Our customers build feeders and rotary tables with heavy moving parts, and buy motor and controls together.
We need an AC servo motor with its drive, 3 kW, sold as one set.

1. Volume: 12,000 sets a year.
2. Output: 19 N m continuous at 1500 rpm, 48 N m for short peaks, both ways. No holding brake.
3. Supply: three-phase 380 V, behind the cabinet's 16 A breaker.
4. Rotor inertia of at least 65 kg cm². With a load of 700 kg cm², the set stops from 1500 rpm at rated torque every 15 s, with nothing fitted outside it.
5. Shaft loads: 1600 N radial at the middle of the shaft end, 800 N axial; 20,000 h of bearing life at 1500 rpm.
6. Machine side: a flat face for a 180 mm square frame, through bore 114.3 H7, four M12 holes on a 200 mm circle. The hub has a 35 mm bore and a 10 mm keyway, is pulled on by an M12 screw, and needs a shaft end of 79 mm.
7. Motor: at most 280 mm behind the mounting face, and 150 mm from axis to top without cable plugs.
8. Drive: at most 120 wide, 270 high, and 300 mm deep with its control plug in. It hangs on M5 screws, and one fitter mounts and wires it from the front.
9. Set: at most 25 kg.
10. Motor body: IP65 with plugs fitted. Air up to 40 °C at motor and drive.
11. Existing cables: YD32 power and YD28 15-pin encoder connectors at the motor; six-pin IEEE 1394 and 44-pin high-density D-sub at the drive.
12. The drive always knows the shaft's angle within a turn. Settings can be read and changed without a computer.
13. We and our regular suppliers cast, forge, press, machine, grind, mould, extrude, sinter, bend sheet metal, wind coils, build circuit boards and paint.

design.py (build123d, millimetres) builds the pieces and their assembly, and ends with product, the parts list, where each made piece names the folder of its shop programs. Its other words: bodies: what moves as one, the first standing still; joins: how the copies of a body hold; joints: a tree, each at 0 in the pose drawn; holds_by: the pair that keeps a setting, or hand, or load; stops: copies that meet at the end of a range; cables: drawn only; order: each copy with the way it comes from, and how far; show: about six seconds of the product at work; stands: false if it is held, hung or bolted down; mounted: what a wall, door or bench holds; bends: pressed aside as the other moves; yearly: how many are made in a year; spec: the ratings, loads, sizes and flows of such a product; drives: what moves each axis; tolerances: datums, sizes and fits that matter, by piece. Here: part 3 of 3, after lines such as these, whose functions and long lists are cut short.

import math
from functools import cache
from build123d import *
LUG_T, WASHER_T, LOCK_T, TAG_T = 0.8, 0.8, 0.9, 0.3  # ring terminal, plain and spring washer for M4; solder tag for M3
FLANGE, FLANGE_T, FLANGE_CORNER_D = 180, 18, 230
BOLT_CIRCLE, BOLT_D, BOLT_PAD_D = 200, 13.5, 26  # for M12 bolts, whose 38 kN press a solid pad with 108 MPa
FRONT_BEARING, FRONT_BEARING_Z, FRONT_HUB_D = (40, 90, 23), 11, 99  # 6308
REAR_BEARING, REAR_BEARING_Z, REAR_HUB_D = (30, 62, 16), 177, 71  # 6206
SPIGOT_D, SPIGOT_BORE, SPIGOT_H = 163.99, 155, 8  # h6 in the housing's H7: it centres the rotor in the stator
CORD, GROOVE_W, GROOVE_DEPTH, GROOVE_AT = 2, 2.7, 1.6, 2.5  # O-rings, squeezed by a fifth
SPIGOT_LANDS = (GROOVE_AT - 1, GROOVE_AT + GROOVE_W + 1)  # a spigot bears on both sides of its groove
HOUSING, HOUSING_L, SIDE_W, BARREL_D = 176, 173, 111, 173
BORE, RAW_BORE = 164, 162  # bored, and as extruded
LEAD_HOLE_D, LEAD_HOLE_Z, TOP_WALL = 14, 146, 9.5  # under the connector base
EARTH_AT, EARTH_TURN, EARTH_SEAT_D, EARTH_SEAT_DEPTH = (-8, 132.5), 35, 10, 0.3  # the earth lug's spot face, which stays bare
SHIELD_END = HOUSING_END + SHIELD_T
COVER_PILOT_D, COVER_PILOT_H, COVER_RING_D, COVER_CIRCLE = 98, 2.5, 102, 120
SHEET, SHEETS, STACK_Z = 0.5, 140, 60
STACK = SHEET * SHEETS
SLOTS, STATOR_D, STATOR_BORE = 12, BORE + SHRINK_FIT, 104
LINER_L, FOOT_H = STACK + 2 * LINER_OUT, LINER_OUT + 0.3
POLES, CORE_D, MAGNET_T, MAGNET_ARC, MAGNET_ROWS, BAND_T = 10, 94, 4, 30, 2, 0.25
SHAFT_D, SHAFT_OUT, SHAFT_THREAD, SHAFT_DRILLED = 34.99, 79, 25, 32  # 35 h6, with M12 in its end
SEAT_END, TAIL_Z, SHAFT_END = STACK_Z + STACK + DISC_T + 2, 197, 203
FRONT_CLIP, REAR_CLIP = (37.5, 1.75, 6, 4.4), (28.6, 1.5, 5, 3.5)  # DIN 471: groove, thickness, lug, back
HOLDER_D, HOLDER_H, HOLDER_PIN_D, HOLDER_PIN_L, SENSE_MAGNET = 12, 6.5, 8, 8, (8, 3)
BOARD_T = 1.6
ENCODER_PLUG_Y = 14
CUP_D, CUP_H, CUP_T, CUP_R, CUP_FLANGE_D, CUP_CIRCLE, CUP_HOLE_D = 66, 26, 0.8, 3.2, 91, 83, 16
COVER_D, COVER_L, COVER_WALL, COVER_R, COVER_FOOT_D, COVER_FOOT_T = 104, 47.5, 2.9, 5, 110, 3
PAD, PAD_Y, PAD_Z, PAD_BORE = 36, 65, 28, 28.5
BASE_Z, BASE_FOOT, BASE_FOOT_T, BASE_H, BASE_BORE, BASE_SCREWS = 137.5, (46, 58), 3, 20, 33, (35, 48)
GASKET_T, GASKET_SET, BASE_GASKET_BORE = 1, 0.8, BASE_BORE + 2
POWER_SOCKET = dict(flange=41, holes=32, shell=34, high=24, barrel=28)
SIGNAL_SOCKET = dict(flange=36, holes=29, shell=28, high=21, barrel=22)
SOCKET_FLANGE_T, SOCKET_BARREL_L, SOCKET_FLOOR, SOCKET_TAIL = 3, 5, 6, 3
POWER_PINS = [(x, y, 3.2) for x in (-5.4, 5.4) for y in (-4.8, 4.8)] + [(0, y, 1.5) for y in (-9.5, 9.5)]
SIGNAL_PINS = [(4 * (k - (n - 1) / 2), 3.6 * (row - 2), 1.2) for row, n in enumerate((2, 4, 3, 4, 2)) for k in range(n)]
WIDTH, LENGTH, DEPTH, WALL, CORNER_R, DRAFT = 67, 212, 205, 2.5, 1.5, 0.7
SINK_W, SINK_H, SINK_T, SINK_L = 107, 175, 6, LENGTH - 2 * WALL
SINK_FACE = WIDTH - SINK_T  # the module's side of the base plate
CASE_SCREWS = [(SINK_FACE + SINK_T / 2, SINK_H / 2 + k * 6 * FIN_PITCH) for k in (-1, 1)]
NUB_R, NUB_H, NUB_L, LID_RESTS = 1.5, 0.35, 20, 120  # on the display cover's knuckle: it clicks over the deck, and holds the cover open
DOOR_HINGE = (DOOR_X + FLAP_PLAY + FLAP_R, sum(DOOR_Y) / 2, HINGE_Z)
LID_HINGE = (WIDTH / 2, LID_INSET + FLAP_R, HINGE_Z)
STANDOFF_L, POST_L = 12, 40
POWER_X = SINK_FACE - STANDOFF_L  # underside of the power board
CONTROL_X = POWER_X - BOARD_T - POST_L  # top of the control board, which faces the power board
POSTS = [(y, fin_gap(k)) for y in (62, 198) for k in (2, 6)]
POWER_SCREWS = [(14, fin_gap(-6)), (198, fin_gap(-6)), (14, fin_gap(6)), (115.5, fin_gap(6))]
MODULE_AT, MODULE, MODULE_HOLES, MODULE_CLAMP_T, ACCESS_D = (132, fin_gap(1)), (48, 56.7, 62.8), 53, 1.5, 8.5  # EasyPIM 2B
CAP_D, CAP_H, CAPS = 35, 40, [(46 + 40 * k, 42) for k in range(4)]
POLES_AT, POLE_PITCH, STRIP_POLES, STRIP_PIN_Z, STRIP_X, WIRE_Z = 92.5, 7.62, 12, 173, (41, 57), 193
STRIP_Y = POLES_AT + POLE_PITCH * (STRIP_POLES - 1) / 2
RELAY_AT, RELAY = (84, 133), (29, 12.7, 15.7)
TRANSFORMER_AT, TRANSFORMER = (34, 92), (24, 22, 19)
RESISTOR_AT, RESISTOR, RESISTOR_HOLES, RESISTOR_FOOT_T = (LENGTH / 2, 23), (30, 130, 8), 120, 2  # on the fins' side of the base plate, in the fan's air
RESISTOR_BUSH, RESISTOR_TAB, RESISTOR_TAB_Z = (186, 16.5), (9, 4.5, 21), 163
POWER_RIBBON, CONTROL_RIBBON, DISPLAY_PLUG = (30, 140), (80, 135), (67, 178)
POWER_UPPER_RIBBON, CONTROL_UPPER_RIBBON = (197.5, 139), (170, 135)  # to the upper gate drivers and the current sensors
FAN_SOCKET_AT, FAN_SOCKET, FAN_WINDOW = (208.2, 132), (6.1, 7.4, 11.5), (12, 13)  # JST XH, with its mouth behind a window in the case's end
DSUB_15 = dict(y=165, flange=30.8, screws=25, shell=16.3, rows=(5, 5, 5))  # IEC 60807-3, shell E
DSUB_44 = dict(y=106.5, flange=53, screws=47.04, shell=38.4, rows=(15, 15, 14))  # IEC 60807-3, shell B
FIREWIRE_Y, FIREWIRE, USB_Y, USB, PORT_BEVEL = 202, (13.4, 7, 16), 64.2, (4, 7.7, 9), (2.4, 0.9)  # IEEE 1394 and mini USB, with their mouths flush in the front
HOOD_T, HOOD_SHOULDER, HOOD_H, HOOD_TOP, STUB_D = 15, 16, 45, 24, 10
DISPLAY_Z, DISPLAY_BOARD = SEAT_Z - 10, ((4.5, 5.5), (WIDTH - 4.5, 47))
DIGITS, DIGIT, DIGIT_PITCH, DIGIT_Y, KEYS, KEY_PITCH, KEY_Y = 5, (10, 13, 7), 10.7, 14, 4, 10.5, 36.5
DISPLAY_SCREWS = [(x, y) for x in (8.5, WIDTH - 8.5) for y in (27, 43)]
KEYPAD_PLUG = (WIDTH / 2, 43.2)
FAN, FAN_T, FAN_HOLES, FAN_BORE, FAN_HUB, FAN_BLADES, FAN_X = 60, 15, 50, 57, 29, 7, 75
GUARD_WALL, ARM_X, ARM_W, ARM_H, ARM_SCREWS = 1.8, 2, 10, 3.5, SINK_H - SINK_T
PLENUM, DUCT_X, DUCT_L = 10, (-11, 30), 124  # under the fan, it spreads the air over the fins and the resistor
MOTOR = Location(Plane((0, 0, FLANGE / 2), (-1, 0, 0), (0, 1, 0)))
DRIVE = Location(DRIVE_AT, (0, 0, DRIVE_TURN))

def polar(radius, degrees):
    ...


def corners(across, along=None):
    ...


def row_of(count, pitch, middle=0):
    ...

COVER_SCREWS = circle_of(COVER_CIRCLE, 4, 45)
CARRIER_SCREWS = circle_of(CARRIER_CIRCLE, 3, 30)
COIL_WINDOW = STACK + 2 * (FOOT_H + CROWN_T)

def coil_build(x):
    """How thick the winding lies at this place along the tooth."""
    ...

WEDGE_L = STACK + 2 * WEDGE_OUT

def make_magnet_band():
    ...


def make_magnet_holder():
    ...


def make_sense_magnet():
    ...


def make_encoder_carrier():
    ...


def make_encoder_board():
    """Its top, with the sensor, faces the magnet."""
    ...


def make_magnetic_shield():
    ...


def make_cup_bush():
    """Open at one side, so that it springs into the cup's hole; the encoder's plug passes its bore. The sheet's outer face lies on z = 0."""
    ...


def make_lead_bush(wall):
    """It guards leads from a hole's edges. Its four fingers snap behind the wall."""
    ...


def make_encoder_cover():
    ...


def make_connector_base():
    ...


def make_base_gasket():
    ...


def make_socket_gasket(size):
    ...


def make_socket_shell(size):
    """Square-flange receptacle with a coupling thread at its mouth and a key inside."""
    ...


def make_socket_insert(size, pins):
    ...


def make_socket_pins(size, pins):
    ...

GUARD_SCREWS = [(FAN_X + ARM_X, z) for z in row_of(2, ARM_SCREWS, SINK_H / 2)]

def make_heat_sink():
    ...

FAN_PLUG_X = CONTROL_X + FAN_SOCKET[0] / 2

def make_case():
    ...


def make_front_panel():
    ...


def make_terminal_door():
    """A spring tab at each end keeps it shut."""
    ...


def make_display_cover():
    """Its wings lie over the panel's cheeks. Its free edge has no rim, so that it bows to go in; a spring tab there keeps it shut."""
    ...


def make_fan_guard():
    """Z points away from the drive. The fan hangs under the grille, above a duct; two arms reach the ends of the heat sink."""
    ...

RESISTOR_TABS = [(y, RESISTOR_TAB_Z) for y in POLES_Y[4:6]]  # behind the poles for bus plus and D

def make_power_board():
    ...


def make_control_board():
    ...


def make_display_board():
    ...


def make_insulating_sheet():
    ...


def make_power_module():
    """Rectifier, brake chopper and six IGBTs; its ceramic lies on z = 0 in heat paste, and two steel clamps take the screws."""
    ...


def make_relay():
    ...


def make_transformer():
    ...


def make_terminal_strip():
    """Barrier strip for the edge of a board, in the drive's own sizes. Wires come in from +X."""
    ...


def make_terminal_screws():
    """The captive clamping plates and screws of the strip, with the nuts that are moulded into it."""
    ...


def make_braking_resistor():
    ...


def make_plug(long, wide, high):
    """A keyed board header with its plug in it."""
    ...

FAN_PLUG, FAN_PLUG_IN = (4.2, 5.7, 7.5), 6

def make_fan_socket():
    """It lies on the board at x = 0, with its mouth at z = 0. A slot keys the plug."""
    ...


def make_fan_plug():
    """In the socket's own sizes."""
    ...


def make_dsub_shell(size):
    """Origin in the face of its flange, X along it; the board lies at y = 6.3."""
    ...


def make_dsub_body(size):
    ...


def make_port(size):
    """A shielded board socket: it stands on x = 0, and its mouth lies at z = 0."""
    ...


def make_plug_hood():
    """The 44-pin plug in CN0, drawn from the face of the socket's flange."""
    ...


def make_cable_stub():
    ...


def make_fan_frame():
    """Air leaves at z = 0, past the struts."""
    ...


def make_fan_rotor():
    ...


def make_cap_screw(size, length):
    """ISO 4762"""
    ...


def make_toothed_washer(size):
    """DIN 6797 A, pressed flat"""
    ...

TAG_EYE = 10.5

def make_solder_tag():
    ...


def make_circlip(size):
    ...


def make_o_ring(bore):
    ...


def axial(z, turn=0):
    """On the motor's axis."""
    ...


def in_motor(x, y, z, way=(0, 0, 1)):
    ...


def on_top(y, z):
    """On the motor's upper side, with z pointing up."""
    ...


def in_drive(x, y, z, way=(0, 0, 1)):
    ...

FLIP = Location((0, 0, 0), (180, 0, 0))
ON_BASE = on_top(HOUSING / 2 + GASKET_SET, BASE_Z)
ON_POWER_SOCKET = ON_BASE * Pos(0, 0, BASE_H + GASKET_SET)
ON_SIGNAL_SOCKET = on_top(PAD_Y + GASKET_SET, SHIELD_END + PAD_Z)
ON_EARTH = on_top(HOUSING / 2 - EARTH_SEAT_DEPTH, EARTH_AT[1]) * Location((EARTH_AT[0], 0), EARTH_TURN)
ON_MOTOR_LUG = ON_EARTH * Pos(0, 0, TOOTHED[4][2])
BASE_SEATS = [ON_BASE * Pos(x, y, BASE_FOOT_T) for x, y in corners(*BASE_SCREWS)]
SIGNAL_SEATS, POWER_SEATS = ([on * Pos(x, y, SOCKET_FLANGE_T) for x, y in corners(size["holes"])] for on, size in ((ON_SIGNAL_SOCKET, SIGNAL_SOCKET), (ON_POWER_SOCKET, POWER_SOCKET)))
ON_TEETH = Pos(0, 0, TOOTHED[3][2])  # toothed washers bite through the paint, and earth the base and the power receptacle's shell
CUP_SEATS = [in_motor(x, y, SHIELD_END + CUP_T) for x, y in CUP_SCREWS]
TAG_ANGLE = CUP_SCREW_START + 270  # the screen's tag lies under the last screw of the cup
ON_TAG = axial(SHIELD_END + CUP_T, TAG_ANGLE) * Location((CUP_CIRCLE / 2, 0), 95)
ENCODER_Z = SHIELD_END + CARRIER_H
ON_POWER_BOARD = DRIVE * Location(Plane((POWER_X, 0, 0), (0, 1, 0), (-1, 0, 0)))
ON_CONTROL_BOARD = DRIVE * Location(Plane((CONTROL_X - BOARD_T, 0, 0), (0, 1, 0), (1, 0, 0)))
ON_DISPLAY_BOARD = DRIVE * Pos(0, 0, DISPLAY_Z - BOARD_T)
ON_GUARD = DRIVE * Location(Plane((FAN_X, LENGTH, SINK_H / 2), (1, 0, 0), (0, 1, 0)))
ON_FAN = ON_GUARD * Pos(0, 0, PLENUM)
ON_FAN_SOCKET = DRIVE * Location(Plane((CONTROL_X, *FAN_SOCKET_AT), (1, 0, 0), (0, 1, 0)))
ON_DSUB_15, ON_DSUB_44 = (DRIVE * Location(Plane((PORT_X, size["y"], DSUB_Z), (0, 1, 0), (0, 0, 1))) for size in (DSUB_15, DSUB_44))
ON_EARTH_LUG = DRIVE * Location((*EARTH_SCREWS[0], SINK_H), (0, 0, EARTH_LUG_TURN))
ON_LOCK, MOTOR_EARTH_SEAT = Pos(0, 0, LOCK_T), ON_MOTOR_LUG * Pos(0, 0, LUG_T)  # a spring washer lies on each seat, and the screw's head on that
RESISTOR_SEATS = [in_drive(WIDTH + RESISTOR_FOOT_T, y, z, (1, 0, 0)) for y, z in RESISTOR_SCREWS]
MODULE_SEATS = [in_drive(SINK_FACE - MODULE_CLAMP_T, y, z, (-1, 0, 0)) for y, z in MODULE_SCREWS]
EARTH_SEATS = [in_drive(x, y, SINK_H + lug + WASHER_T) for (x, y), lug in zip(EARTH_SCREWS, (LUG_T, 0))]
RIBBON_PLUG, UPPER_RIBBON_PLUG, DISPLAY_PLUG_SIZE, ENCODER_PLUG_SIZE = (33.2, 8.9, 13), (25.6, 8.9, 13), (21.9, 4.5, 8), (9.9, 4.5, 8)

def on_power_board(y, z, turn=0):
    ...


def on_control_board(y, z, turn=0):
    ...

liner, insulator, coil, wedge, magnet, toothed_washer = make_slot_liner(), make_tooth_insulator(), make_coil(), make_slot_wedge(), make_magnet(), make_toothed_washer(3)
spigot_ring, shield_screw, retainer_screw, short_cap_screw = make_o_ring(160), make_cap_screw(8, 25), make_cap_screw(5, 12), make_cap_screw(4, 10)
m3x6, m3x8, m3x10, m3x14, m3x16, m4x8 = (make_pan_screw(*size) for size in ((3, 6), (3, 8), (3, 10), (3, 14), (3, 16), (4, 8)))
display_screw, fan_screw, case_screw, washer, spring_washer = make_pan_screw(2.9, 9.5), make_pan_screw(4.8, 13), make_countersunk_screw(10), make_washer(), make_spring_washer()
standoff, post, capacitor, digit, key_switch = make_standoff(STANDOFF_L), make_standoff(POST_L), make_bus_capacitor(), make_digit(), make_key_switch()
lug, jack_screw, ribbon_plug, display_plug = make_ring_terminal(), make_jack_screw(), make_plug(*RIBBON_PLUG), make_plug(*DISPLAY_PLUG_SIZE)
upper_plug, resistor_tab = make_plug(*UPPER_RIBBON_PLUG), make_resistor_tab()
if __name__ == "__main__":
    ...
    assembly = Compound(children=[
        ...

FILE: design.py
        axial(STACK_Z) * make_magnet_band(),  # Magnet band-1
        axial(FRONT_BEARING_Z - FRONT_CLIP[1]) * make_circlip(FRONT_CLIP),  # Front circlip-1
        axial(REAR_BEARING_Z + REAR_BEARING[2]) * make_circlip(REAR_CLIP),  # Rear circlip-1
        axial(SHAFT_END) * make_magnet_holder(),  # Magnet holder-1
        axial(SHAFT_END + HOLDER_H - SENSE_MAGNET[1]) * make_sense_magnet(),  # Encoder magnet-1
        axial(SHIELD_END) * make_encoder_carrier(),  # Encoder carrier-1
        axial(ENCODER_Z + BOARD_T, 180) * FLIP * make_encoder_board(),  # Encoder board-1
        MOTOR * Pos(0, ENCODER_PLUG_Y, ENCODER_Z + BOARD_T) * make_plug(*ENCODER_PLUG_SIZE),  # Encoder plug-1
        *[in_motor(x, y, ENCODER_Z + BOARD_T) * m3x16 for x, y in CARRIER_SCREWS],  # Encoder screw
        axial(SHIELD_END) * make_magnetic_shield(),  # Magnetic shield-1
        in_motor(0, ENCODER_PLUG_Y, SHIELD_END + CUP_H) * make_cup_bush(),  # Cup bush-1
        ON_TAG * make_solder_tag(),  # Screen tag-1
        *[place * m3x6 for place in (*CUP_SEATS[:3], CUP_SEATS[3] * Pos(0, 0, TAG_T))],  # Cup screw
        axial(SHIELD_END - GROOVE_DEPTH / 2) * make_o_ring(COVER_RING_D),  # Cover O-ring-1
        axial(SHIELD_END) * make_encoder_cover(),  # Encoder cover-1
        *[in_motor(x, y, SHIELD_END + COVER_FOOT_T) * short_cap_screw for x, y in COVER_SCREWS],  # Cover screw
        on_top(PAD_Y, SHIELD_END + PAD_Z) * make_socket_gasket(SIGNAL_SOCKET),  # Encoder receptacle gasket-1
        ON_SIGNAL_SOCKET * make_socket_shell(SIGNAL_SOCKET),  # Encoder receptacle shell-1
        ON_SIGNAL_SOCKET * make_socket_insert(SIGNAL_SOCKET, SIGNAL_PINS),  # Encoder receptacle insert-1
        ON_SIGNAL_SOCKET * make_socket_pins(SIGNAL_SOCKET, SIGNAL_PINS),  # Encoder receptacle pins-1
        on_top(HOUSING / 2, LEAD_HOLE_Z) * make_lead_bush((HOUSING - RAW_BORE) / 2),  # Lead bush-1
        ON_EARTH * make_toothed_washer(4),  # Earth toothed washer-1
        ON_MOTOR_LUG * lug,  # Earth lug-1
        *[place * spring_washer for place in (MOTOR_EARTH_SEAT, *RESISTOR_SEATS, *MODULE_SEATS, *EARTH_SEATS)],  # Spring washer
        MOTOR_EARTH_SEAT * ON_LOCK * m4x8,  # Motor earth screw-1
        on_top(HOUSING / 2, BASE_Z) * make_base_gasket(),  # Base gasket-1
        ON_BASE * make_connector_base(),  # Connector base-1
        *[place * toothed_washer for place in BASE_SEATS + POWER_SEATS],  # Toothed washer
        *[place * ON_TEETH * m3x8 for place in BASE_SEATS],  # Base screw
        ON_BASE * Pos(0, 0, BASE_H) * make_socket_gasket(POWER_SOCKET),  # Power receptacle gasket-1
        ON_POWER_SOCKET * make_socket_shell(POWER_SOCKET),  # Power receptacle shell-1
        ON_POWER_SOCKET * make_socket_insert(POWER_SOCKET, POWER_PINS),  # Power receptacle insert-1
        ON_POWER_SOCKET * make_socket_pins(POWER_SOCKET, POWER_PINS),  # Power receptacle pins-1
        *[place * m3x10 for place in SIGNAL_SEATS + [seat * ON_TEETH for seat in POWER_SEATS]],  # Receptacle screw
        DRIVE * make_heat_sink(),  # Heat sink-1
        DRIVE * Location((WIDTH, *RESISTOR_AT), (0, 90, 0)) * make_braking_resistor(),  # Braking resistor-1
        in_drive(WIDTH, *RESISTOR_BUSH, (1, 0, 0)) * make_lead_bush(SINK_T),  # Resistor bush-1
        *[place * ON_LOCK * m4x8 for place in RESISTOR_SEATS],  # Resistor screw
        ON_POWER_BOARD * Pos(0, 0, -STANDOFF_L) * make_insulating_sheet(),  # Insulating sheet-1
        *[in_drive(SINK_FACE, y, z, (-1, 0, 0)) * standoff for y, z in POSTS + POWER_SCREWS],  # Standoff
        ON_POWER_BOARD * make_power_board(),  # Power board-1
        ON_POWER_BOARD * Pos(MODULE_AT[0], -MODULE_AT[1], -STANDOFF_L) * make_power_module(),  # Power module-1
        *[place * ON_LOCK * make_cap_screw(4, 8) for place in MODULE_SEATS],  # Module screw
        *[on_power_board(*place) * capacitor for place in CAPS],  # Bus capacitor
        on_power_board(*RELAY_AT) * make_relay(),  # Bypass relay-1
        on_power_board(*TRANSFORMER_AT) * make_transformer(),  # Flyback transformer-1
        DRIVE * Pos(0, STRIP_Y) * make_terminal_strip(),  # Terminal strip-1
        DRIVE * Pos(0, STRIP_Y) * make_terminal_screws(),  # Terminal clamps-1
        *[on_power_board(*place, 90) * resistor_tab for place in RESISTOR_TABS],  # Resistor tab
        *[place * ribbon_plug for place in (on_power_board(*POWER_RIBBON, 90), on_control_board(*CONTROL_RIBBON, 90))],  # Ribbon plug
        *[place * upper_plug for place in (on_power_board(*POWER_UPPER_RIBBON, 90), on_control_board(*CONTROL_UPPER_RIBBON, 90))],  # Upper ribbon plug
        *[in_drive(POWER_X - BOARD_T, y, z, (-1, 0, 0)) * post for y, z in POSTS],  # Board post
        *[in_drive(x, y, z, (-1, 0, 0)) * m3x6 for x, places in ((POWER_X - BOARD_T, POWER_SCREWS), (CONTROL_X - BOARD_T, POSTS)) for y, z in places],  # Board screw
        ON_CONTROL_BOARD * make_control_board(),  # Control board-1
        ON_DSUB_15 * make_dsub_shell(DSUB_15),  # CN3 shell-1
        ON_DSUB_15 * make_dsub_body(DSUB_15),  # CN3 socket-1
        ON_DSUB_44 * make_dsub_shell(DSUB_44),  # CN0 shell-1
        ON_DSUB_44 * make_dsub_body(DSUB_44),  # CN0 socket-1
        DRIVE * Pos(CONTROL_X, FIREWIRE_Y, DEPTH) * make_port(FIREWIRE),  # CN2 socket-1
        DRIVE * Pos(CONTROL_X, USB_Y, DEPTH) * make_port(USB),  # CN1 socket-1
        ON_FAN_SOCKET * make_fan_socket(),  # Fan socket-1
        *[place * display_plug for place in (on_control_board(*DISPLAY_PLUG, 180), ON_DISPLAY_BOARD * Pos(*KEYPAD_PLUG) * FLIP)],  # Display plug
        DRIVE * make_case(),  # Case-1
        *[in_drive(x, y, z, (0, way, 0)) * case_screw for x, z in CASE_SCREWS for y, way in ((0, -1), (LENGTH, 1))],  # Case screw
        DRIVE * make_front_panel(),  # Front panel-1
        ON_DISPLAY_BOARD * make_display_board(),  # Display board-1
        *[DRIVE * Pos(x, DIGIT_Y, DISPLAY_Z) * digit for x in row_of(DIGITS, DIGIT_PITCH, WIDTH / 2)],  # Digit
        *[DRIVE * Pos(x, KEY_Y, DISPLAY_Z) * key_switch for x in row_of(KEYS, KEY_PITCH, WIDTH / 2)],  # Key switch
        *[in_drive(x, y, DISPLAY_Z - BOARD_T, (0, 0, -1)) * display_screw for x, y in DISPLAY_SCREWS],  # Display screw
        DRIVE * Location(DOOR_HINGE) * make_terminal_door(),  # Terminal door-1
        DRIVE * Location(LID_HINGE, (0, 0, 90)) * make_display_cover(),  # Display cover-1
        ON_GUARD * make_fan_guard(),  # Fan guard-1
        ON_FAN * make_fan_frame(),  # Fan frame-1
        ON_FAN * make_fan_rotor(),  # Fan rotor-1
        ON_FAN_SOCKET * make_fan_plug(),  # Fan plug-1
        *[ON_FAN * Pos(x, y, FAN_T + GUARD_WALL) * fan_screw for x, y in corners(FAN_HOLES)],  # Fan screw
        *[in_drive(x, LENGTH + ARM_H, z, (0, 1, 0)) * m3x14 for x, z in GUARD_SCREWS],  # Guard screw
        ON_EARTH_LUG * lug,  # Earth lug-2
        *[place * Pos(0, 0, -WASHER_T) * washer for place in EARTH_SEATS],  # Earth washer
        *[place * ON_LOCK * m4x8 for place in EARTH_SEATS],  # Earth screw
        ON_DSUB_44 * make_plug_hood(),  # Control plug-1
        ON_DSUB_44 * Pos(0, 0, HOOD_H + 1.5) * make_cable_stub(),  # Control cable stub-1
        *[ON_DSUB_44 * Pos(x, 0, HOOD_SHOULDER) * jack_screw for x in row_of(2, DSUB_44["screws"])],  # Jack screw
    ])


# ---- The product ----
def point(frame, x, y, z):
    return [round(v, 3) for v in (frame * Pos(x, y, z)).position]


def heading(frame, x, y, z):
    return [round(v, 6) for v in (frame * Pos(x, y, z)).position - frame.position]


def copies(name, count, first=1):
    return [f"{name}-{k}" for k in range(first, first + count)]

def made(folder, material, finish, **more):
    return {"folder": folder, "material": material, "finish": finish, **more}


def bought(name, material, finish, grams, **more):
    return {"bought": name, "material": material, "finish": finish, "grams": grams, **more}


def screw(name, finish="zinc steel"):
    return {"bought": name, "finish": finish}


def thread(male, size, pitch, start, end):
    return {"male": male, "d": size, "pitch": pitch, "from": start, "to": end}


def standoff_entry(length, grams):
    return bought(f"male-female hexagon standoff M3 x {length} + 6, 5.5 across flats, brass", "brass", "brass", grams,
                  threads=[thread(True, 3, 0.5, [0, 0, 0], [0, 0, -6]), thread(False, 3, 0.5, [0, 0, length], [0, 0, length - 6])])


def jack_posts(size):
    return [thread(False, 2.84, 0.635, [x, 0, 5], [x, 0, 0]) for x in row_of(2, size["screws"])]


def put(names, way=None, travel=None, **more):
    step = {"put": [names] if isinstance(names, str) else names}
    return {**step, "from": way, "travel": travel, **more} if way else {**step, **more}


def cable(diameter, finish, frame, points):
    """Through (point, direction) pairs given in the motor's or the drive's frame."""
    return {"d": diameter, "finish": finish, "through": [["frame", point(frame, *p), heading(frame, *Vector(way).normalized())] for p, way in points]}


LEAD_R, COIL_ENDS = 63, 4  # the two ends of each coil rise at this radius, so many degrees to either side of its tooth
COIL_END_Z = STACK_Z + (STACK + COIL_WINDOW) / 2 + coil_build(LEAD_R)


def round_axis(radius, angle, z, way=1):
    """A point of a wire that runs round the motor's axis, with its direction."""
    return (*polar(radius, angle), z), (*polar(way, angle + 90), 0)


def coil_link(start, end, radius, z):
    """An insulated wire from one coil's end round the back of the winding to another; angles about the axis."""
    way = 1 if end > start else -1
    steps = round(abs(end - start) / 30)
    turns = [start + way * 14 + (end - start - way * 28) * k / steps for k in range(steps + 1)] if steps > 1 else [(start + end) / 2]
    return cable(2, "#d9c9a0 plastic", MOTOR, [((*polar(LEAD_R, start), COIL_END_Z), (0, 0, 1)), *[round_axis(radius, a, z, way) for a in turns], ((*polar(LEAD_R, end), COIL_END_Z), (0, 0, -1))])


PIN_TAIL_Y = HOUSING / 2 + 2 * GASKET_SET + BASE_H - SOCKET_BARREL_L - SOCKET_TAIL
LEAD_D, LOOP_Z = 2.2, 178


def phase_lead(tooth, finish, lane, hole, pin):
    """From a coil's end in a loop before the rear shield, and through the bush to the tail of a thick pin. The loop lets the receptacle be lifted 45 mm.
    lane: x, y where it comes forward again; hole: x, z in the bush."""
    angle, top = tooth - COIL_ENDS, math.degrees(math.atan2(lane[1], lane[0]))
    way = math.copysign(1, top - angle)
    over = [round_axis(75, a, LOOP_Z, way) for a in (angle + 20 * way, (angle + top) / 2, top - 14 * way)] if abs(top - angle) > 60 else [round_axis(67, (angle + top) / 2, LOOP_Z, way)]
    slant = (pin[0] - hole[0], PIN_TAIL_Y - HOUSING / 2 + 8, BASE_Z + pin[1] - LEAD_HOLE_Z - hole[1] - 2)
    return cable(LEAD_D, finish, MOTOR, [((*polar(LEAD_R, angle), COIL_END_Z), (0, 0, 1)), ((*polar(LEAD_R, angle), LOOP_Z - 15), (0, 0, 1)), *over, ((*lane, LOOP_Z - 15), (0, 0, -1)),
                                         ((hole[0], HOUSING / 2 - 4, LEAD_HOLE_Z + hole[1]), slant), ((pin[0], PIN_TAIL_Y, BASE_Z + pin[1]), (0, 1, 0))])


def earth_lead():
    """From its lug once round the inside of the base, so that it is as long as the phase leads, to the fourth thick pin."""
    end, floor = polar(11.8, EARTH_TURN), HOUSING / 2
    start = ((EARTH_AT[0] + end[0], floor + 2.2, EARTH_AT[1] - end[1]), (end[0], 0, -end[1]))
    ring = [((x, floor + rise, BASE_Z + z), way) for x, z, rise, way in ((14.5, -4, 3, (0, 0.1, 1)), (0, 14, 4.5, (-1, 0.05, 0)), (-14.5, 3, 5.5, (0, 0.05, -1)))]
    return cable(LEAD_D, "#9ab520 plastic", MOTOR, [start, *ring, ((-5.4, PIN_TAIL_Y, BASE_Z - 4.8), (0.25, 1, 0))])


PLUG_PITCH, SLACK_R = 2, 14  # JST PH; the loop in the encoder's leads


def signal_tail(pin):
    x, z, _ = SIGNAL_PINS[pin]
    return (x, PAD_Y + GASKET_SET - SOCKET_BARREL_L - SOCKET_TAIL, SHIELD_END + PAD_Z - z), (0, 1, 0)


def encoder_lead(core, finish):
    """From the board's plug straight up through the cup's bush to one of the receptacle's pins. Its loop lets the cover come off, and the plug be pulled."""
    x, top, tail = row_of(4, PLUG_PITCH)[core], SHIELD_END + CUP_H, signal_tail(5 - core)
    loop = [(Vector(*polar(SLACK_R + x, a)) + (-SLACK_R, -8, top + 12), (*polar(1, a - 90), 0)) for a in (0, -90, -180)]
    return cable(1, finish, MOTOR, [((x, ENCODER_PLUG_Y, ENCODER_Z + BOARD_T + ENCODER_PLUG_SIZE[2]), (0, 0, 1)), ((x, ENCODER_PLUG_Y, top + 2), (0, 0, 1)), *loop,
                                    ((tail[0][0] / 2 - 3, 36, top + 9), (0.4, 1, 0)), tail])


def screen_lead():
    """It joins the screen's pin to the frame, and lies round the cup."""
    r = CUP_CIRCLE / 2
    eye = ((MOTOR.inverse() * ON_TAG * Pos(TAG_EYE, 0, TAG_T)).position, (0, 0, 1))
    return cable(1, "#9ab520 plastic", MOTOR, [eye, *[round_axis(r, TAG_ANGLE + 35 + 35 * k, SHIELD_END + 9 + 3.5 * k) for k in range(4)], signal_tail(-1)])


def display_lead(offset):
    """One of ten wires, each between pins of the same number. Their loop under the display board lets the front be held 80 mm off while they are plugged or pulled."""
    (y, z), (x, keypad_y) = DISPLAY_PLUG, KEYPAD_PLUG
    loop = [((x + offset, *place), (0, *way)) for place, way in (((y - 19 + offset / 2, z - 6), (-1, -0.7)), ((20, 157), (-1, 0)), ((12, 165), (0, 1)), ((20, 173), (1, 0)), ((keypad_y - 6, 173), (1, 0)))]
    return cable(1.2, "white plastic", DRIVE, [((CONTROL_X + DISPLAY_PLUG_SIZE[2], y + offset, z), (1, 0, 0)), *loop, ((x + offset, keypad_y, DISPLAY_Z - BOARD_T - DISPLAY_PLUG_SIZE[2]), (0, 0, 1))])


def fan_lead(side, finish):
    """Out through the guard's notch, across the case's end and into its window."""
    (y, z), step, edge = FAN_SOCKET_AT, side * 1.25, FAN_X - FAN / 2
    return cable(1.3, finish, DRIVE, [((edge + 7, LENGTH + PLENUM, SINK_H / 2 + step), (0, -1, 0)), ((edge, LENGTH + 1.6, SINK_H / 2 + step), (-1, 0, 0)), ((edge - 5, LENGTH + 1.6, SINK_H / 2 + step), (-1, 0, 0)),
                                      ((24 + step, LENGTH + 4, z - 20), (-0.2, 0.2, 1)), ((FAN_PLUG_X + 6, LENGTH + 8, z - 3 + step), (-1, 0, 0.5)),
                                      ((FAN_PLUG_X, y - FAN_PLUG_IN + FAN_PLUG[2], z + step), (0, -1, 0))])


def resistor_lead(side):
    """A sleeved wire from the resistor's end through the bush, round the power board's edge and past the capacitors to its tab."""
    (bush_y, bush_z), (tab_y, tab_z), step = RESISTOR_BUSH, RESISTOR_TABS[side > 0], side * 1.4
    through = [((x, bush_y + step, bush_z - 3), (-1, 0, 0)) for x in (WIDTH + 3, POWER_X - 6)]
    return cable(2.4, "white plastic", DRIVE, [((WIDTH + 5, RESISTOR_AT[0] + RESISTOR[1] / 2 - 11, RESISTOR_AT[1] - side * 9), (0, 1, 0)), ((WIDTH + 13 + step, bush_y - 9, bush_z - side * 2), (0.1, 1, -0.3)), *through,
                                               ((24, bush_y + 3 + step, 42), (0, 0, 1)), ((23, 160 + 3 * step, 86), (0, -1, 0.9)), ((22, tab_y, 128), (0, 0, 1)),
                                               ((PLUG_TOP - RESISTOR_TAB[2] - 8, tab_y, tab_z - 8), (0, 0, 1)), ((PLUG_TOP - RESISTOR_TAB[2], tab_y, tab_z), (1, 0, 0))])


def ribbon(power, control):
    way = math.copysign(1, control[0] - power[0])
    middle = ((PLUG_TOP + CONTROL_X) / 2, (power[0] + control[0]) / 2, (power[1] + control[1]) / 2)
    return cable(1, "grey plastic", DRIVE, [((PLUG_TOP - RIBBON_PLUG[2], *power), (-1, 0, 0)), (middle, (0, way, 0)), ((CONTROL_X + RIBBON_PLUG[2], *control), (-1, 0, 0))])


CLAMP_X = sum(STRIP_X) / 2 + 2.8  # where a wire ends under its clamp


def wire_stub(pole, finish, end, drift=0):
    y = POLES_AT + pole * POLE_PITCH
    return cable(4, finish, DRIVE, [((CLAMP_X, y, WIRE_Z + 0.1), (1, 0, 0)), ((WIDTH + 5, y, WIRE_Z), (1, 0, 0)), ((end, y + drift, WIRE_Z), (1, drift / 8, 0))])


def wire_link(pole):
    """A hairpin of insulated wire from this pole to the next."""
    y, bend_x = POLES_AT + pole * POLE_PITCH, STRIP_X[1] + 1.5
    return cable(1.8, "#b9bcc2 plastic", DRIVE, [((CLAMP_X, y, WIRE_Z), (1, 0, 0)), ((bend_x, y, WIRE_Z), (1, 0, 0)), ((bend_x + POLE_PITCH / 2, y + POLE_PITCH / 2, WIRE_Z), (0, 1, 0)),
                                     ((bend_x, y + POLE_PITCH, WIRE_Z), (-1, 0, 0)), ((CLAMP_X, y + POLE_PITCH, WIRE_Z), (-1, 0, 0))])


BLACK, SHIELD_BLACK, GREY, NICKEL = "#131519 paint", "#2a2c31 paint", "#596076 plastic", "nickel"
FRONT_BEARING_NAME, REAR_BEARING_NAME = "ball bearing 6308-2RS, 40 x 90 x 23", "ball bearing 6206-2RS, 30 x 62 x 16"
POWER_SOCKET_NAME = "circular flange receptacle YD32, 4 pins 500 V 25 A and 2 signal pins"
SIGNAL_SOCKET_NAME = "circular flange receptacle YD28, 15 pins, 5 A"
CN0_NAME, CN3_NAME = (f"D-sub socket, high density, {n} pins, right angle, with jack posts" for n in (44, 15))
STRIP_NAME, FAN_NAME = "barrier terminal strip, 12 poles, 7.62 pitch, right angle, 600 V 25 A", "axial fan 60 x 60 x 15 with brushless motor, 24 V 2 W, 28 m3/h"
PLUG_NAME = "D-sub plug, high density, 44 pins, with hood and a stub of shielded cable"
STATOR_SHEETS, ROTOR_SHEETS = copies("Stator lamination", SHEETS), copies("Rotor lamination", SHEETS)
MAGNETS, COILS, INSULATORS, LINERS = copies("Magnet", POLES * MAGNET_ROWS), copies("Coil", SLOTS), copies("Tooth insulator", 2 * SLOTS), copies("Slot liner", SLOTS)
WEDGES = copies("Slot wedge", SLOTS)
POWER_PARTS = ["Bypass relay-1", "Flyback transformer-1", *copies("Resistor tab", 2), "Ribbon plug-1", "Upper ribbon plug-1", *copies("Bus capacitor", len(CAPS))]
CONTROL_PARTS = ["CN1 socket-1", "CN2 socket-1", "Ribbon plug-2", "Upper ribbon plug-2", "Display plug-1", "Fan socket-1"]
DISPLAY_PARTS = copies("Digit", DIGITS) + copies("Key switch", KEYS)
FRONT, REAR, TOP = [0, -1, 0], [0, 1, 0], [0, 0, 1]
LEFT, RIGHT, NEAR, FAR, BELOW = (heading(DRIVE, *way) for way in ((-1, 0, 0), (1, 0, 0), (0, -1, 0), (0, 1, 0), (0, 0, -1)))
PLUG_TOP, DOOR_OPEN = POWER_X - BOARD_T, 96

product = {
    "name": "AC servo motor, 3 kW, frame 180, with its drive",
    "yearly": 12000,
    "pieces": {
        "Flange": made("flange", "aluminium A380", SHIELD_BLACK),
        "Housing": made("housing", "aluminium 6063-T6", BLACK),
        "Rear shield": made("rear_shield", "aluminium A380", SHIELD_BLACK),
        "Bearing retainer": made("bearing_retainer", "steel DC01", "zinc steel"),
        "Stator lamination": made("stator_lamination", "electrical steel M400-50A", "grey steel"),
        "Slot liner": made("slot_liner", "PET", "#e8e4d0 plastic", flexible=True),
        "Tooth insulator": made("tooth_insulator", "PA6-GF30 V0", "#e6dcb8 plastic"),
        "Slot wedge": made("slot_wedge", "PA6-GF30 V0", "#c9b98a plastic"),
        "Shaft": made("shaft", "steel C45", "bright steel"),
        "Rotor lamination": made("rotor_lamination", "electrical steel M400-50A", "grey steel"),
        "Inertia disc": made("inertia_disc", "steel C45", "bright steel"),
        "Magnet holder": made("magnet_holder", "brass C360", "brass"),
        "Encoder carrier": made("encoder_carrier", "PBT-GF30", "black plastic"),
        "Encoder board": made("encoder_board", "FR4", "green"),
        "Magnetic shield": made("magnetic_shield", "steel DC01", "zinc steel"),
        "Encoder cover": made("encoder_cover", "aluminium A380", SHIELD_BLACK),
        "Connector base": made("connector_base", "aluminium A380", BLACK),
        "Base gasket": made("base_gasket", "rubber NBR", "black rubber"),
        "Heat sink": made("heat_sink", "aluminium 6063-T6", "aluminium"),
        "Insulating sheet": made("insulating_sheet", "PC V0", "black plastic"),
        "Power board": made("power_board", "FR4", "green"),
        "Control board": made("control_board", "FR4", "green"),
        "Display board": made("display_board", "FR4", "green"),
        "Case": made("case", "PC-ABS V0", GREY),
        "Front panel": made("front_panel", "PC-ABS V0", GREY),
        "Terminal door": made("terminal_door", "PC-ABS V0", GREY, flexible=True),
        "Display cover": made("display_cover", "PC V0", "#191a22 plastic", flexible=True),  # smoked, so that the digits shine through
        "Fan guard": made("fan_guard", "PC-ABS V0", GREY),
        "Coil": bought("enamelled copper winding wire, 1.0 mm, class 180, 78 turns", "copper", "copper", 118),
        "Magnet": bought("arc magnet NdFeB N42SH, R47 x 4 x 35, 30 degrees, nickel plated", "NdFeB", NICKEL, 27),
        "Magnet band": bought("glass fibre banding tape with epoxy, 0.25 mm", "glass fibre", "#d8cf9a plastic", 10),
        "Encoder magnet": bought("disc magnet NdFeB 8 x 3, magnetised across its diameter", "NdFeB", NICKEL, 1.1),
        "Front bearing outer ring": bought(FRONT_BEARING_NAME, "bearing steel 100Cr6", "bright steel", 440),
        "Front bearing inner ring": bought(FRONT_BEARING_NAME, "bearing steel 100Cr6", "bright steel", 190),
        "Rear bearing outer ring": bought(REAR_BEARING_NAME, "bearing steel 100Cr6", "bright steel", 135),
        "Rear bearing inner ring": bought(REAR_BEARING_NAME, "bearing steel 100Cr6", "bright steel", 65),
        "Front circlip": bought("shaft circlip DIN 471 40 x 1.75, groove 37.5 x 1.85", "spring steel", "blackened steel", 6, flexible=True),
        "Rear circlip": bought("shaft circlip DIN 471 30 x 1.5, groove 28.6 x 1.6", "spring steel", "blackened steel", 3.3, flexible=True),
        "Wave washer": bought("wave spring washer for bearing 6206, 61.6 x 52.3 x 0.7, free height 4.5, 120 N", "spring steel", "bright steel", 4.6),
        "Shaft seal": bought("rotary shaft seal 40 x 62 x 7, type AS, nbr", "rubber", "black rubber", 27),
        "Spigot O-ring": screw("ORING 160x2", "black rubber"),
        "Cover O-ring": screw("ORING 102x2", "black rubber"),
        "Output key": bought("parallel key DIN6885 A 10 x 8 x 63, steel C45", "steel C45", "bright steel", 38),
        "Core key": bought("parallel key DIN6885 A 14 x 9 x 80, steel C45", "steel C45", "bright steel", 76),
        "Cup bush": bought("open nylon snap bushing for a hole of 16 in a sheet of 0.8, bore 13", "PA6", "black plastic", 0.4, flexible=True),
        "Lead bush": bought("nylon snap bushing for a hole of 14 in a wall of 7, bore 11", "PA6", "black plastic", 0.7, flexible=True),
        "Resistor bush": bought("nylon snap bushing for a hole of 14 in a wall of 6, bore 11", "PA6", "black plastic", 0.6, flexible=True),
        "Fan socket": bought("JST XH header, 2 pins, side entry", "PA6", "white plastic", 0.3),
        "Fan plug": bought("JST XH plug, 2 pins", "PA6", "white plastic", 0.2),
        "Power receptacle shell": bought(POWER_SOCKET_NAME, "zinc", "#4b4b50 paint", 52),
        "Power receptacle insert": bought(POWER_SOCKET_NAME, "PBT-GF30 V0", "black plastic", 11),
        "Power receptacle pins": bought(POWER_SOCKET_NAME, "brass", "silver", 10),
        "Power receptacle gasket": bought("flange gasket for receptacle YD32, 1 mm", "rubber NBR", "black rubber", 1.2),
        "Encoder receptacle shell": bought(SIGNAL_SOCKET_NAME, "zinc", "#6a6c70 paint", 38),
        "Encoder receptacle insert": bought(SIGNAL_SOCKET_NAME, "PBT-GF30 V0", "black plastic", 7),
        "Encoder receptacle pins": bought(SIGNAL_SOCKET_NAME, "brass", "silver", 4),
        "Encoder receptacle gasket": bought("flange gasket for receptacle YD28, 1 mm", "rubber NBR", "black rubber", 1),
        "Earth lug": bought("crimp ring terminal M4, bare, 1.5-2.5 mm2", "copper, tinned", "tin", 0.7),
        "Screen tag": bought("solder tag M3, straight", "brass, tinned", "tin", 0.1),
        # Each header is soldered in, and its plug, on the wires, pulls out of it; the two are listed as one piece
        "Encoder plug": bought("JST PH header with plug, 4 pins", "PA6", "white plastic", 0.5),
        "Display plug": bought("JST PH header with plug, 10 pins", "PA6", "white plastic", 1),
        "Resistor tab": bought("board tab 6.3 x 0.8 with fully insulated receptacle, 1000 V 20 A", "brass", "white plastic", 1.6),
        "Ribbon plug": bought("IDC box header with ribbon plug, 2 x 10 pins", "PBT-GF30", "black plastic", 5),
        "Upper ribbon plug": bought("IDC box header with ribbon plug, 2 x 7 pins", "PBT-GF30", "black plastic", 3.7),
        "Power module": bought("IGBT power module FP25R12W2T4, rectifier, chopper and inverter, 1200 V 25 A", "PBT-GF30 V0", "#d9d6cc plastic", 39),
        "Bus capacitor": bought("snap-in electrolytic capacitor 470 uF 400 V, 35 x 40", "aluminium", "#1c2f86 plastic", 55),
        "Bypass relay": bought("power relay G2RL-1A-E, 16 A, coil 24 V", "PBT-GF30 V0", "black plastic", 12),
        "Flyback transformer": bought("flyback transformer EF20, 20 W, 540 V to 24 V and 16 V, reinforced insulation", "ferrite", "#d8b820 plastic", 18),
        "Braking resistor": bought("aluminium-clad braking resistor 75 ohm 80 W, 130 x 30 x 8", "aluminium", "aluminium", 70),
        "Terminal strip": bought(STRIP_NAME, "PA6 V0", "black plastic", 28),
        "Terminal clamps": bought(STRIP_NAME, "brass", NICKEL, 22),
        "CN0 shell": bought(CN0_NAME, "steel", NICKEL, 5, threads=jack_posts(DSUB_44)),
        "CN0 socket": bought(CN0_NAME, "PBT-GF30 V0", "#66748f plastic", 12),
        "CN3 shell": bought(CN3_NAME, "steel", NICKEL, 3.5, threads=jack_posts(DSUB_15)),
        "CN3 socket": bought(CN3_NAME, "PBT-GF30 V0", "#66748f plastic", 6),
        "CN2 socket": bought("IEEE 1394 socket, 6 pins, upright", "steel", NICKEL, 3, inside="black plastic"),
        "CN1 socket": bought("mini USB socket, 5 pins", "steel", NICKEL, 1, inside="black plastic"),
        "Control plug": bought(PLUG_NAME, "ABS", "#17181c plastic", 32),
        "Control cable stub": bought(PLUG_NAME, "PVC", "#26262b plastic", 6),
        "Jack screw": bought("D-sub jack screw 4-40 UNC x 15, with saddle washer", "steel", NICKEL, 1.2, threads=[thread(True, 2.84, 0.635, [0, 0, -9], [0, 0, 1 - HOOD_SHOULDER])]),
        "Digit": bought("seven-segment LED display SC39-11EWA, 10 mm, red", "epoxy", "#3a3a3a plastic", 1),
        "Key switch": bought("tact switch 6 x 6 x 13, 12 V 50 mA", "PA6", "black plastic", 0.4),
        "Fan frame": bought(FAN_NAME, "pbt, glass-filled", "black plastic", 26),
        "Fan rotor": bought(FAN_NAME, "pbt, glass-filled", "dark grey plastic", 16),
        "Standoff": standoff_entry(STANDOFF_L, 2.7),
        "Board post": standoff_entry(POST_L, 8.9),
        "Flange screw": screw("ISO4762 M8x25", "blackened steel"),
        "Shield screw": screw("ISO4762 M8x25", "blackened steel"),
        "Retainer screw": screw("ISO4762 M5x12"),
        "Cover screw": screw("ISO4762 M4x10", "blackened steel"),
        "Module screw": screw("ISO4762 M4x8"),
        "Encoder screw": screw("ISO7045 M3x16"),
        "Cup screw": screw("ISO7045 M3x6"),
        "Board screw": screw("ISO7045 M3x6"),
        "Base screw": screw("ISO7045 M3x8", "blackened steel"),
        "Receptacle screw": screw("ISO7045 M3x10"),
        "Guard screw": screw("ISO7045 M3x14", "blackened steel"),
        "Motor earth screw": screw("ISO7045 M4x8"),
        "Resistor screw": screw("ISO7045 M4x8"),
        "Earth screw": screw("ISO7045 M4x8", NICKEL),
        "Earth washer": screw("ISO7089 M4", NICKEL),
        "Spring washer": bought("spring lock washer M4, DIN 127 B, 4.1 x 7.6 x 0.9", "spring steel", "zinc steel", 0.19),
        "Toothed washer": bought("toothed lock washer M3, DIN 6797 A, 3.2 x 6 x 0.4", "spring steel", "zinc steel", 0.05),
        "Earth toothed washer": bought("toothed lock washer M4, DIN 6797 A, 4.3 x 8 x 0.5", "spring steel", "zinc steel", 0.12),
        "Case screw": screw("ISO10642 M3x10", "blackened steel"),
        "Display screw": screw("TAPPING 2.9x9.5"),
        "Fan screw": screw("TAPPING 4.8x13"),
    },
    "bodies": {
        "frame": ["Flange-1", "Heat sink-1"],
        "rotor": ["Shaft-1", "Output key-1", "Core key-1", *ROTOR_SHEETS, "Inertia disc-1", *MAGNETS, "Magnet band-1", "Front bearing inner ring-1", "Rear bearing inner ring-1",
                  "Front circlip-1", "Rear circlip-1", "Magnet holder-1", "Encoder magnet-1"],
        "fan": ["Fan rotor-1"],
        "door": ["Terminal door-1"],
        "cover": ["Display cover-1"],
    },
    "joins": [
        *[[a, b, "glue"] for sheets in (STATOR_SHEETS, ROTOR_SHEETS) for a, b in zip(sheets, sheets[1:])],  # bonding varnish on the strip, baked in the stack
        *[[sheet, "Housing-1", "press"] for sheet in STATOR_SHEETS],  # shrunk on
        *[[sheet, "Shaft-1", "press"] for sheet in ROTOR_SHEETS[::10]],
        *[[COILS[k // 2], insulator, "tie"] for k, insulator in enumerate(INSULATORS)],
        *[[liner, STATOR_SHEETS[0], "glue"] for liner in LINERS],  # the varnish bonds each liner to the whole slot and to its coils
        *[[wedge, liner, "glue"] for wedge, liner in zip(WEDGES, LINERS)],  # by the varnish
        *[[magnet, ROTOR_SHEETS[SHEETS // 4 + k // POLES * SHEETS // 2], "glue"] for k, magnet in enumerate(MAGNETS)],  # each is bonded to all 70 sheets under it
        ["Magnet band-1", "Magnet-1", "glue"],  # it is wound over all twenty, and cured
        *[[part, "Shaft-1", "press"] for part in ("Inertia disc-1", "Front bearing inner ring-1", "Rear bearing inner ring-1", "Magnet holder-1", "Output key-1", "Core key-1")],
        ["Encoder magnet-1", "Magnet holder-1", "glue"],
        ["Shaft seal-1", "Flange-1", "press"],
        ["Lead bush-1", "Housing-1", "snap"], ["Cup bush-1", "Magnetic shield-1", "snap"], ["Resistor bush-1", "Heat sink-1", "snap"],
        ["Encoder plug-1", "Encoder board-1", "solder"],
        ["Insulating sheet-1", "Heat sink-1", "glue"],
        *[[part, "Power board-1", "solder"] for part in (*POWER_PARTS, "Power module-1", "Terminal strip-1")],
        *[[part, "Control board-1", "solder"] for part in (*CONTROL_PARTS, "CN0 socket-1", "CN3 socket-1")],
        *[[part, "Display board-1", "solder"] for part in (*DISPLAY_PARTS, "Display plug-2")],
        ["Fan plug-1", "Fan socket-1", "press"],
        ["Front panel-1", "Case-1", "snap"],
    ],
    "joints": [
        {"name": "shaft", "type": "hinge", "on": "frame", "moves": "rotor", "at": point(MOTOR, 0, 0, 0), "axis": REAR},
        {"name": "fan", "type": "hinge", "on": "frame", "moves": "fan", "at": point(ON_FAN, 0, 0, 0), "axis": FAR},
        {"name": "door", "type": "hinge", "on": "frame", "moves": "door", "at": point(DRIVE, *DOOR_HINGE), "axis": NEAR, "range": [0, DOOR_OPEN], "holds_by": ["Terminal door-1", "Front panel-1"]},
        {"name": "cover", "type": "hinge", "on": "frame", "moves": "cover", "at": point(DRIVE, *LID_HINGE), "axis": RIGHT, "range": [0, 180], "holds_by": ["Display cover-1", "Front panel-1"]},
    ],
    "stops": [
        {"joint": "door", "at": 0, "between": ["Terminal door-1", "Front panel-1"]}, {"joint": "door", "at": DOOR_OPEN, "between": ["Terminal door-1", "Front panel-1"]},
        {"joint": "cover", "at": 0, "between": ["Display cover-1", "Front panel-1"]}, {"joint": "cover", "at": 180, "between": ["Display cover-1", "Front panel-1"]},
    ],
    "bends": [["Terminal door-1", "Front panel-1"], ["Display cover-1", "Front panel-1"]],
    "drives": [
        {"joint": "shaft", "by": ["Coil-1", "Magnet-1"], "rated": 19, "peak": 48, "speed": 9000, "brake": False},  # 2.23 N m/A: 8.5 A rated, 21.5 A peak, 1500 rpm; all coils drive all magnets
        {"joint": "fan", "by": ["Fan frame-1", "Fan rotor-1"], "rated": 0.002, "peak": 0.004, "speed": 24000, "brake": False},
    ],
    # Rails: mains 3 x 380 V, 7 A, at R S T -> rectifier in the module -> bus 540 V, 6 A, four capacitors, charged through a PTC of 240 J that the relay bypasses.
    # The relay never switches the bus: it closes when less than 30 V are left across it, and opens only with the inverter off.
    # As with all such drives, the mains comes through the cabinet's 16 A breaker. Varistors guard the input, and a fusible resistor the flyback.
    # The flyback on the bus gives 16 V, 0.08 A for the gate drivers and, 8 mm away, an earthed 24 V, 0.7 A for the relay and the control board, which makes 5 V, 0.8 A and 3.3 V, 0.2 A.
    # Motor: IGBTs of 25 A (50 A peak) -> U V W -> the machine's cable -> power receptacle -> three leads of 1.5 mm2 -> coils in star; the fourth pin earths the housing.
    # Each of the seven gate drivers turns its IGBT off within 3 us of a short, and reports it to the timer's break input. Sensors of 65 A carry the whole current of V and W.
    # Encoder: 5 V and RS-485 from CN2 -> the machine's cable -> encoder receptacle -> four leads -> encoder board. Its screen is earthed at both ends. Neither of the machine's cables is part of the set.
    # Fan: 24 V, 0.08 A from the control board by its own two leads. Braking resistor: chopper in the module, through the link from D to C. Display and keys: ten wires from the control board.
    # There is no brake. The machine's stop button opens the mains contactor and the enable input in CN0, without which all gate drivers are off.
    "cables": [
        phase_lead(60, "red plastic", (5, 71), (2.6, 0.5), (5.4, 4.8)), phase_lead(120, "blue plastic", (-4, 71), (-2.6, 0.5), (-5.4, 4.8)), phase_lead(0, "black plastic", (0.5, 71), (0.6, -2), (5.4, -4.8)),
        earth_lead(), screen_lead(),
        # Two coils in series make a path; each phase has two paths, opposite each other, and each set of three paths has its star point.
        *[coil_link(tooth + COIL_ENDS, tooth + 30 - COIL_ENDS, LEAD_R, COIL_END_Z + 9) for tooth in range(0, 360, 60)],
        *[coil_link(tooth - COIL_ENDS, tooth - COIL_ENDS + turn, radius, COIL_END_Z + 11) for tooth, turn, radius in ((0, -180, 67), (60, -180, 56), (120, 180, 70))],
        *[coil_link(tooth + COIL_ENDS, tooth + COIL_ENDS + 60, 59, COIL_END_Z + 14) for tooth in (30, 90, 210, 270)],
        *[encoder_lead(k, f"{colour} plastic") for k, colour in enumerate(("red", "black", "blue", "white"))],
        ribbon(POWER_RIBBON, CONTROL_RIBBON), ribbon(POWER_UPPER_RIBBON, CONTROL_UPPER_RIBBON),
        *[display_lead(offset) for offset in row_of(10, PLUG_PITCH)],
        fan_lead(-1, "red plastic"), fan_lead(1, "black plastic"),
        resistor_lead(-1), resistor_lead(1),
        wire_stub(0, "#d8c020 plastic", 83), wire_stub(1, "#1f9a68 plastic", 84.5), wire_stub(2, "#b01c28 plastic", 89, 2),
        wire_link(5),  # D to C
        cable(3, "grey plastic", ON_EARTH_LUG, [((11.8, 0, 2), (1, 0, 0)), ((24, 0, 2), (1, 0, 0))]),
    ],
    "order": [
        put("Flange-1"),
        {"group": "rotor", "steps": [
            put("Shaft-1"), put("Core key-1", [0, 0, -1], 12),
            {"group": "rotor core", "steps": [put(ROTOR_SHEETS[0]), *[put(sheet, REAR, 2) for sheet in ROTOR_SHEETS[1:]]]},  # stacked on a mandrel and baked, then pressed on in one stroke
            put("@rotor core", REAR, SHAFT_END - STACK_Z + 2),
            put("Inertia disc-1", REAR, 80),
            *[put(magnet, heading(MOTOR, *polar(1, 360 * k / POLES), 0), 8) for k, magnet in enumerate(MAGNETS)],
            put("Magnet band-1", in_place="wound"),
            put("Bearing retainer-1", FRONT, 120),
            put(["Front bearing inner ring-1", "Front bearing outer ring-1"], FRONT, 120), put("Front circlip-1", FRONT, 95),
            put(["Rear bearing inner ring-1", "Rear bearing outer ring-1"], REAR, 30), put("Rear circlip-1", REAR, 14),
            put("Magnet holder-1", REAR, 12), put("Encoder magnet-1", REAR, 6)]},
        put("@rotor", REAR, 120), put(copies("Retainer screw", 4), REAR, 15), put("Spigot O-ring-1", REAR, 195),
        {"group": "stator", "steps": [
            put(STATOR_SHEETS[0]), *[put(sheet, REAR, 2) for sheet in STATOR_SHEETS[1:]],
            put(LINERS, REAR, LINER_L), put(INSULATORS[::2], FRONT, 6), put(INSULATORS[1::2], REAR, 6), put(COILS, in_place="wound"), put(WEDGES, REAR, WEDGE_L + 10)]},
        # The leads are drawn out through the base and soldered to the lifted receptacle; then their loops are pulled back from the open rear end, and laced.
        {"group": "wound housing", "steps": [
            put("Housing-1"), put("@stator", FRONT, 135), put("Lead bush-1", TOP, 10),
            put("Earth toothed washer-1", TOP, 5), put("Earth lug-1", TOP, 5), put("Spring washer-1", TOP, 5), put("Motor earth screw-1", TOP, 10),
            put("Base gasket-1", TOP, 8), put("Connector base-1", TOP, 10), put(copies("Toothed washer", 4), TOP, 20), put(copies("Base screw", 4), TOP, 30),
            put("Power receptacle gasket-1", TOP, 5), put([f"Power receptacle {part}-1" for part in ("shell", "insert", "pins")], TOP, 15),
            put(copies("Toothed washer", 4, 5), TOP, 5), put(copies("Receptacle screw", 4, 5), TOP, 12)]},
        put("@wound housing", REAR, 195), put(copies("Flange screw", 8), FRONT, 35),
        {"group": "rear shield", "steps": [put("Rear shield-1"), put("Spigot O-ring-2", FRONT, 15), put("Wave washer-1", FRONT, 25)]},
        put("@rear shield", REAR, 40), put(copies("Shield screw", 8), REAR, 28), put("Shaft seal-1", FRONT, 90),
        put("Encoder carrier-1", REAR, 14),
        {"group": "encoder", "steps": [put("Encoder board-1"), put("Encoder plug-1", REAR, 5)]},
        put("@encoder", REAR, 10), put(copies("Encoder screw", 3), REAR, 20),
        {"group": "cup", "steps": [put("Magnetic shield-1"), put("Cup bush-1", REAR, 5)]},
        # The encoder's receptacle comes with its leads on. Their plug goes through the cover and the cup's bush, and is pushed home before the cup goes on.
        {"group": "encoder cover", "steps": [
            put("Encoder cover-1"), put("Encoder receptacle gasket-1", TOP, 5), put([f"Encoder receptacle {part}-1" for part in ("shell", "insert", "pins")], TOP, 15), put(copies("Receptacle screw", 4), TOP, 12)]},
        put("@cup", REAR, 28), put("Screen tag-1", REAR, 30), put(copies("Cup screw", 4), REAR, 30), put("Cover O-ring-1", REAR, 30), put("@encoder cover", REAR, 32), put(copies("Cover screw", 4), REAR, 14),
        put("Output key-1", [0, 0, -1], 10),
        {"group": "drive", "steps": [
            put("Heat sink-1"), put("Resistor bush-1", RIGHT, 45), put("Braking resistor-1", RIGHT, 45), put(copies("Spring washer", 2, 2), RIGHT, 40), put(copies("Resistor screw", 2), RIGHT, 45),
            put("Insulating sheet-1", LEFT, 65), put(copies("Standoff", 8), LEFT, 10),
            {"group": "power board", "steps": [put("Power board-1"), put(POWER_PARTS, LEFT, 5), put(["Terminal strip-1", "Terminal clamps-1"], LEFT, 20), put("Power module-1", RIGHT, 5)]},
            put("@power board", LEFT, 70), put(copies("Spring washer", 2, 4), LEFT, 30), put(copies("Module screw", 2), LEFT, 30), put(copies("Board screw", 4), LEFT, 10), put(copies("Board post", 4), LEFT, 10),
            {"group": "control board", "steps": [put("Control board-1"), put(CONTROL_PARTS, RIGHT, 5), put(["CN0 socket-1", "CN0 shell-1"], RIGHT, 5), put(["CN3 socket-1", "CN3 shell-1"], RIGHT, 5)]},
            put("@control board", LEFT, 25), put(copies("Board screw", 4, 5), LEFT, 10),
            put("Case-1", LEFT, 75), put(["Case screw-1", "Case screw-3"], NEAR, 12), put(["Case screw-2", "Case screw-4"], FAR, 12),
            {"group": "fan", "steps": [put("Fan guard-1"), put(["Fan frame-1", "Fan rotor-1"], NEAR, 30), put(copies("Fan screw", 4), FAR, 12)]},
            put("@fan", FAR, 10), put(copies("Guard screw", 2), FAR, 16), put("Fan plug-1", FAR, 12),
            {"group": "display", "steps": [put("Display board-1"), put(DISPLAY_PARTS, TOP, 5), put("Display plug-2", BELOW, 5)]},
            {"group": "front", "steps": [put("Front panel-1"), put("@display", BELOW, 50), put(copies("Display screw", 4), BELOW, 12), put("Terminal door-1", TOP, 12), put("Display cover-1", TOP, 12)]},
            put("@front", TOP, 52),
            put("Earth lug-2", TOP, 5), put(copies("Earth washer", 2), TOP, 5), put(copies("Spring washer", 2, 6), TOP, 5), put(copies("Earth screw", 2), TOP, 10),
            put(["Control plug-1", "Control cable stub-1"], TOP, 10), put(copies("Jack screw", 2), TOP, 18)]},
        put("@drive", TOP, 280),
    ],
    "show": [
        {"move": {"cover": LID_RESTS, "door": 90}, "seconds": 1},
        {"move": {"shaft": 720, "fan": 1440}, "seconds": 2},
        {"move": {"shaft": 450, "fan": 2160}, "seconds": 1},
        {"move": {"shaft": 0, "fan": 2880}, "seconds": 1},
        {"move": {"cover": 0, "door": 0}, "seconds": 1},
    ],
    "tolerances": {  # the registers that centre the rotor
        "Flange": {"features": [{"at": [SPIGOT_D / 2, 0, FLANGE_T + z], "size": "h6"} for z in SPIGOT_LANDS]},
        "Rear shield": {"features": [{"at": [SPIGOT_D / 2, 0, -z], "size": "h6"} for z in SPIGOT_LANDS]},
        "Housing": {"features": [{"at": [BORE / 2, 0, z], "size": "H7"} for z in (SPIGOT_H / 2, HOUSING_L - SPIGOT_H / 2)]},
    },
    "stands": False,
    "mounted": ["Flange-1", "Heat sink-1"],  # the motor is bolted to a machine, the drive into its cabinet
    "spec": {
        "grams": 21800,
        "volts": 380, "watts": 3000,
        "mates": [["Flange-1", f"PCD {BOLT_CIRCLE}"], ["Shaft-1", "M12"]],
        "loads": [{"on": "Shaft-1", "newtons": 1600, "way": [0, 0, -1], "at": point(MOTOR, 0, 0, -SHAFT_OUT / 2)},
                  {"on": "Shaft-1", "newtons": 800, "way": REAR, "at": point(MOTOR, 0, 0, -SHAFT_OUT)}, {"joint": "shaft", "newton_metres": 48}],
    },
}
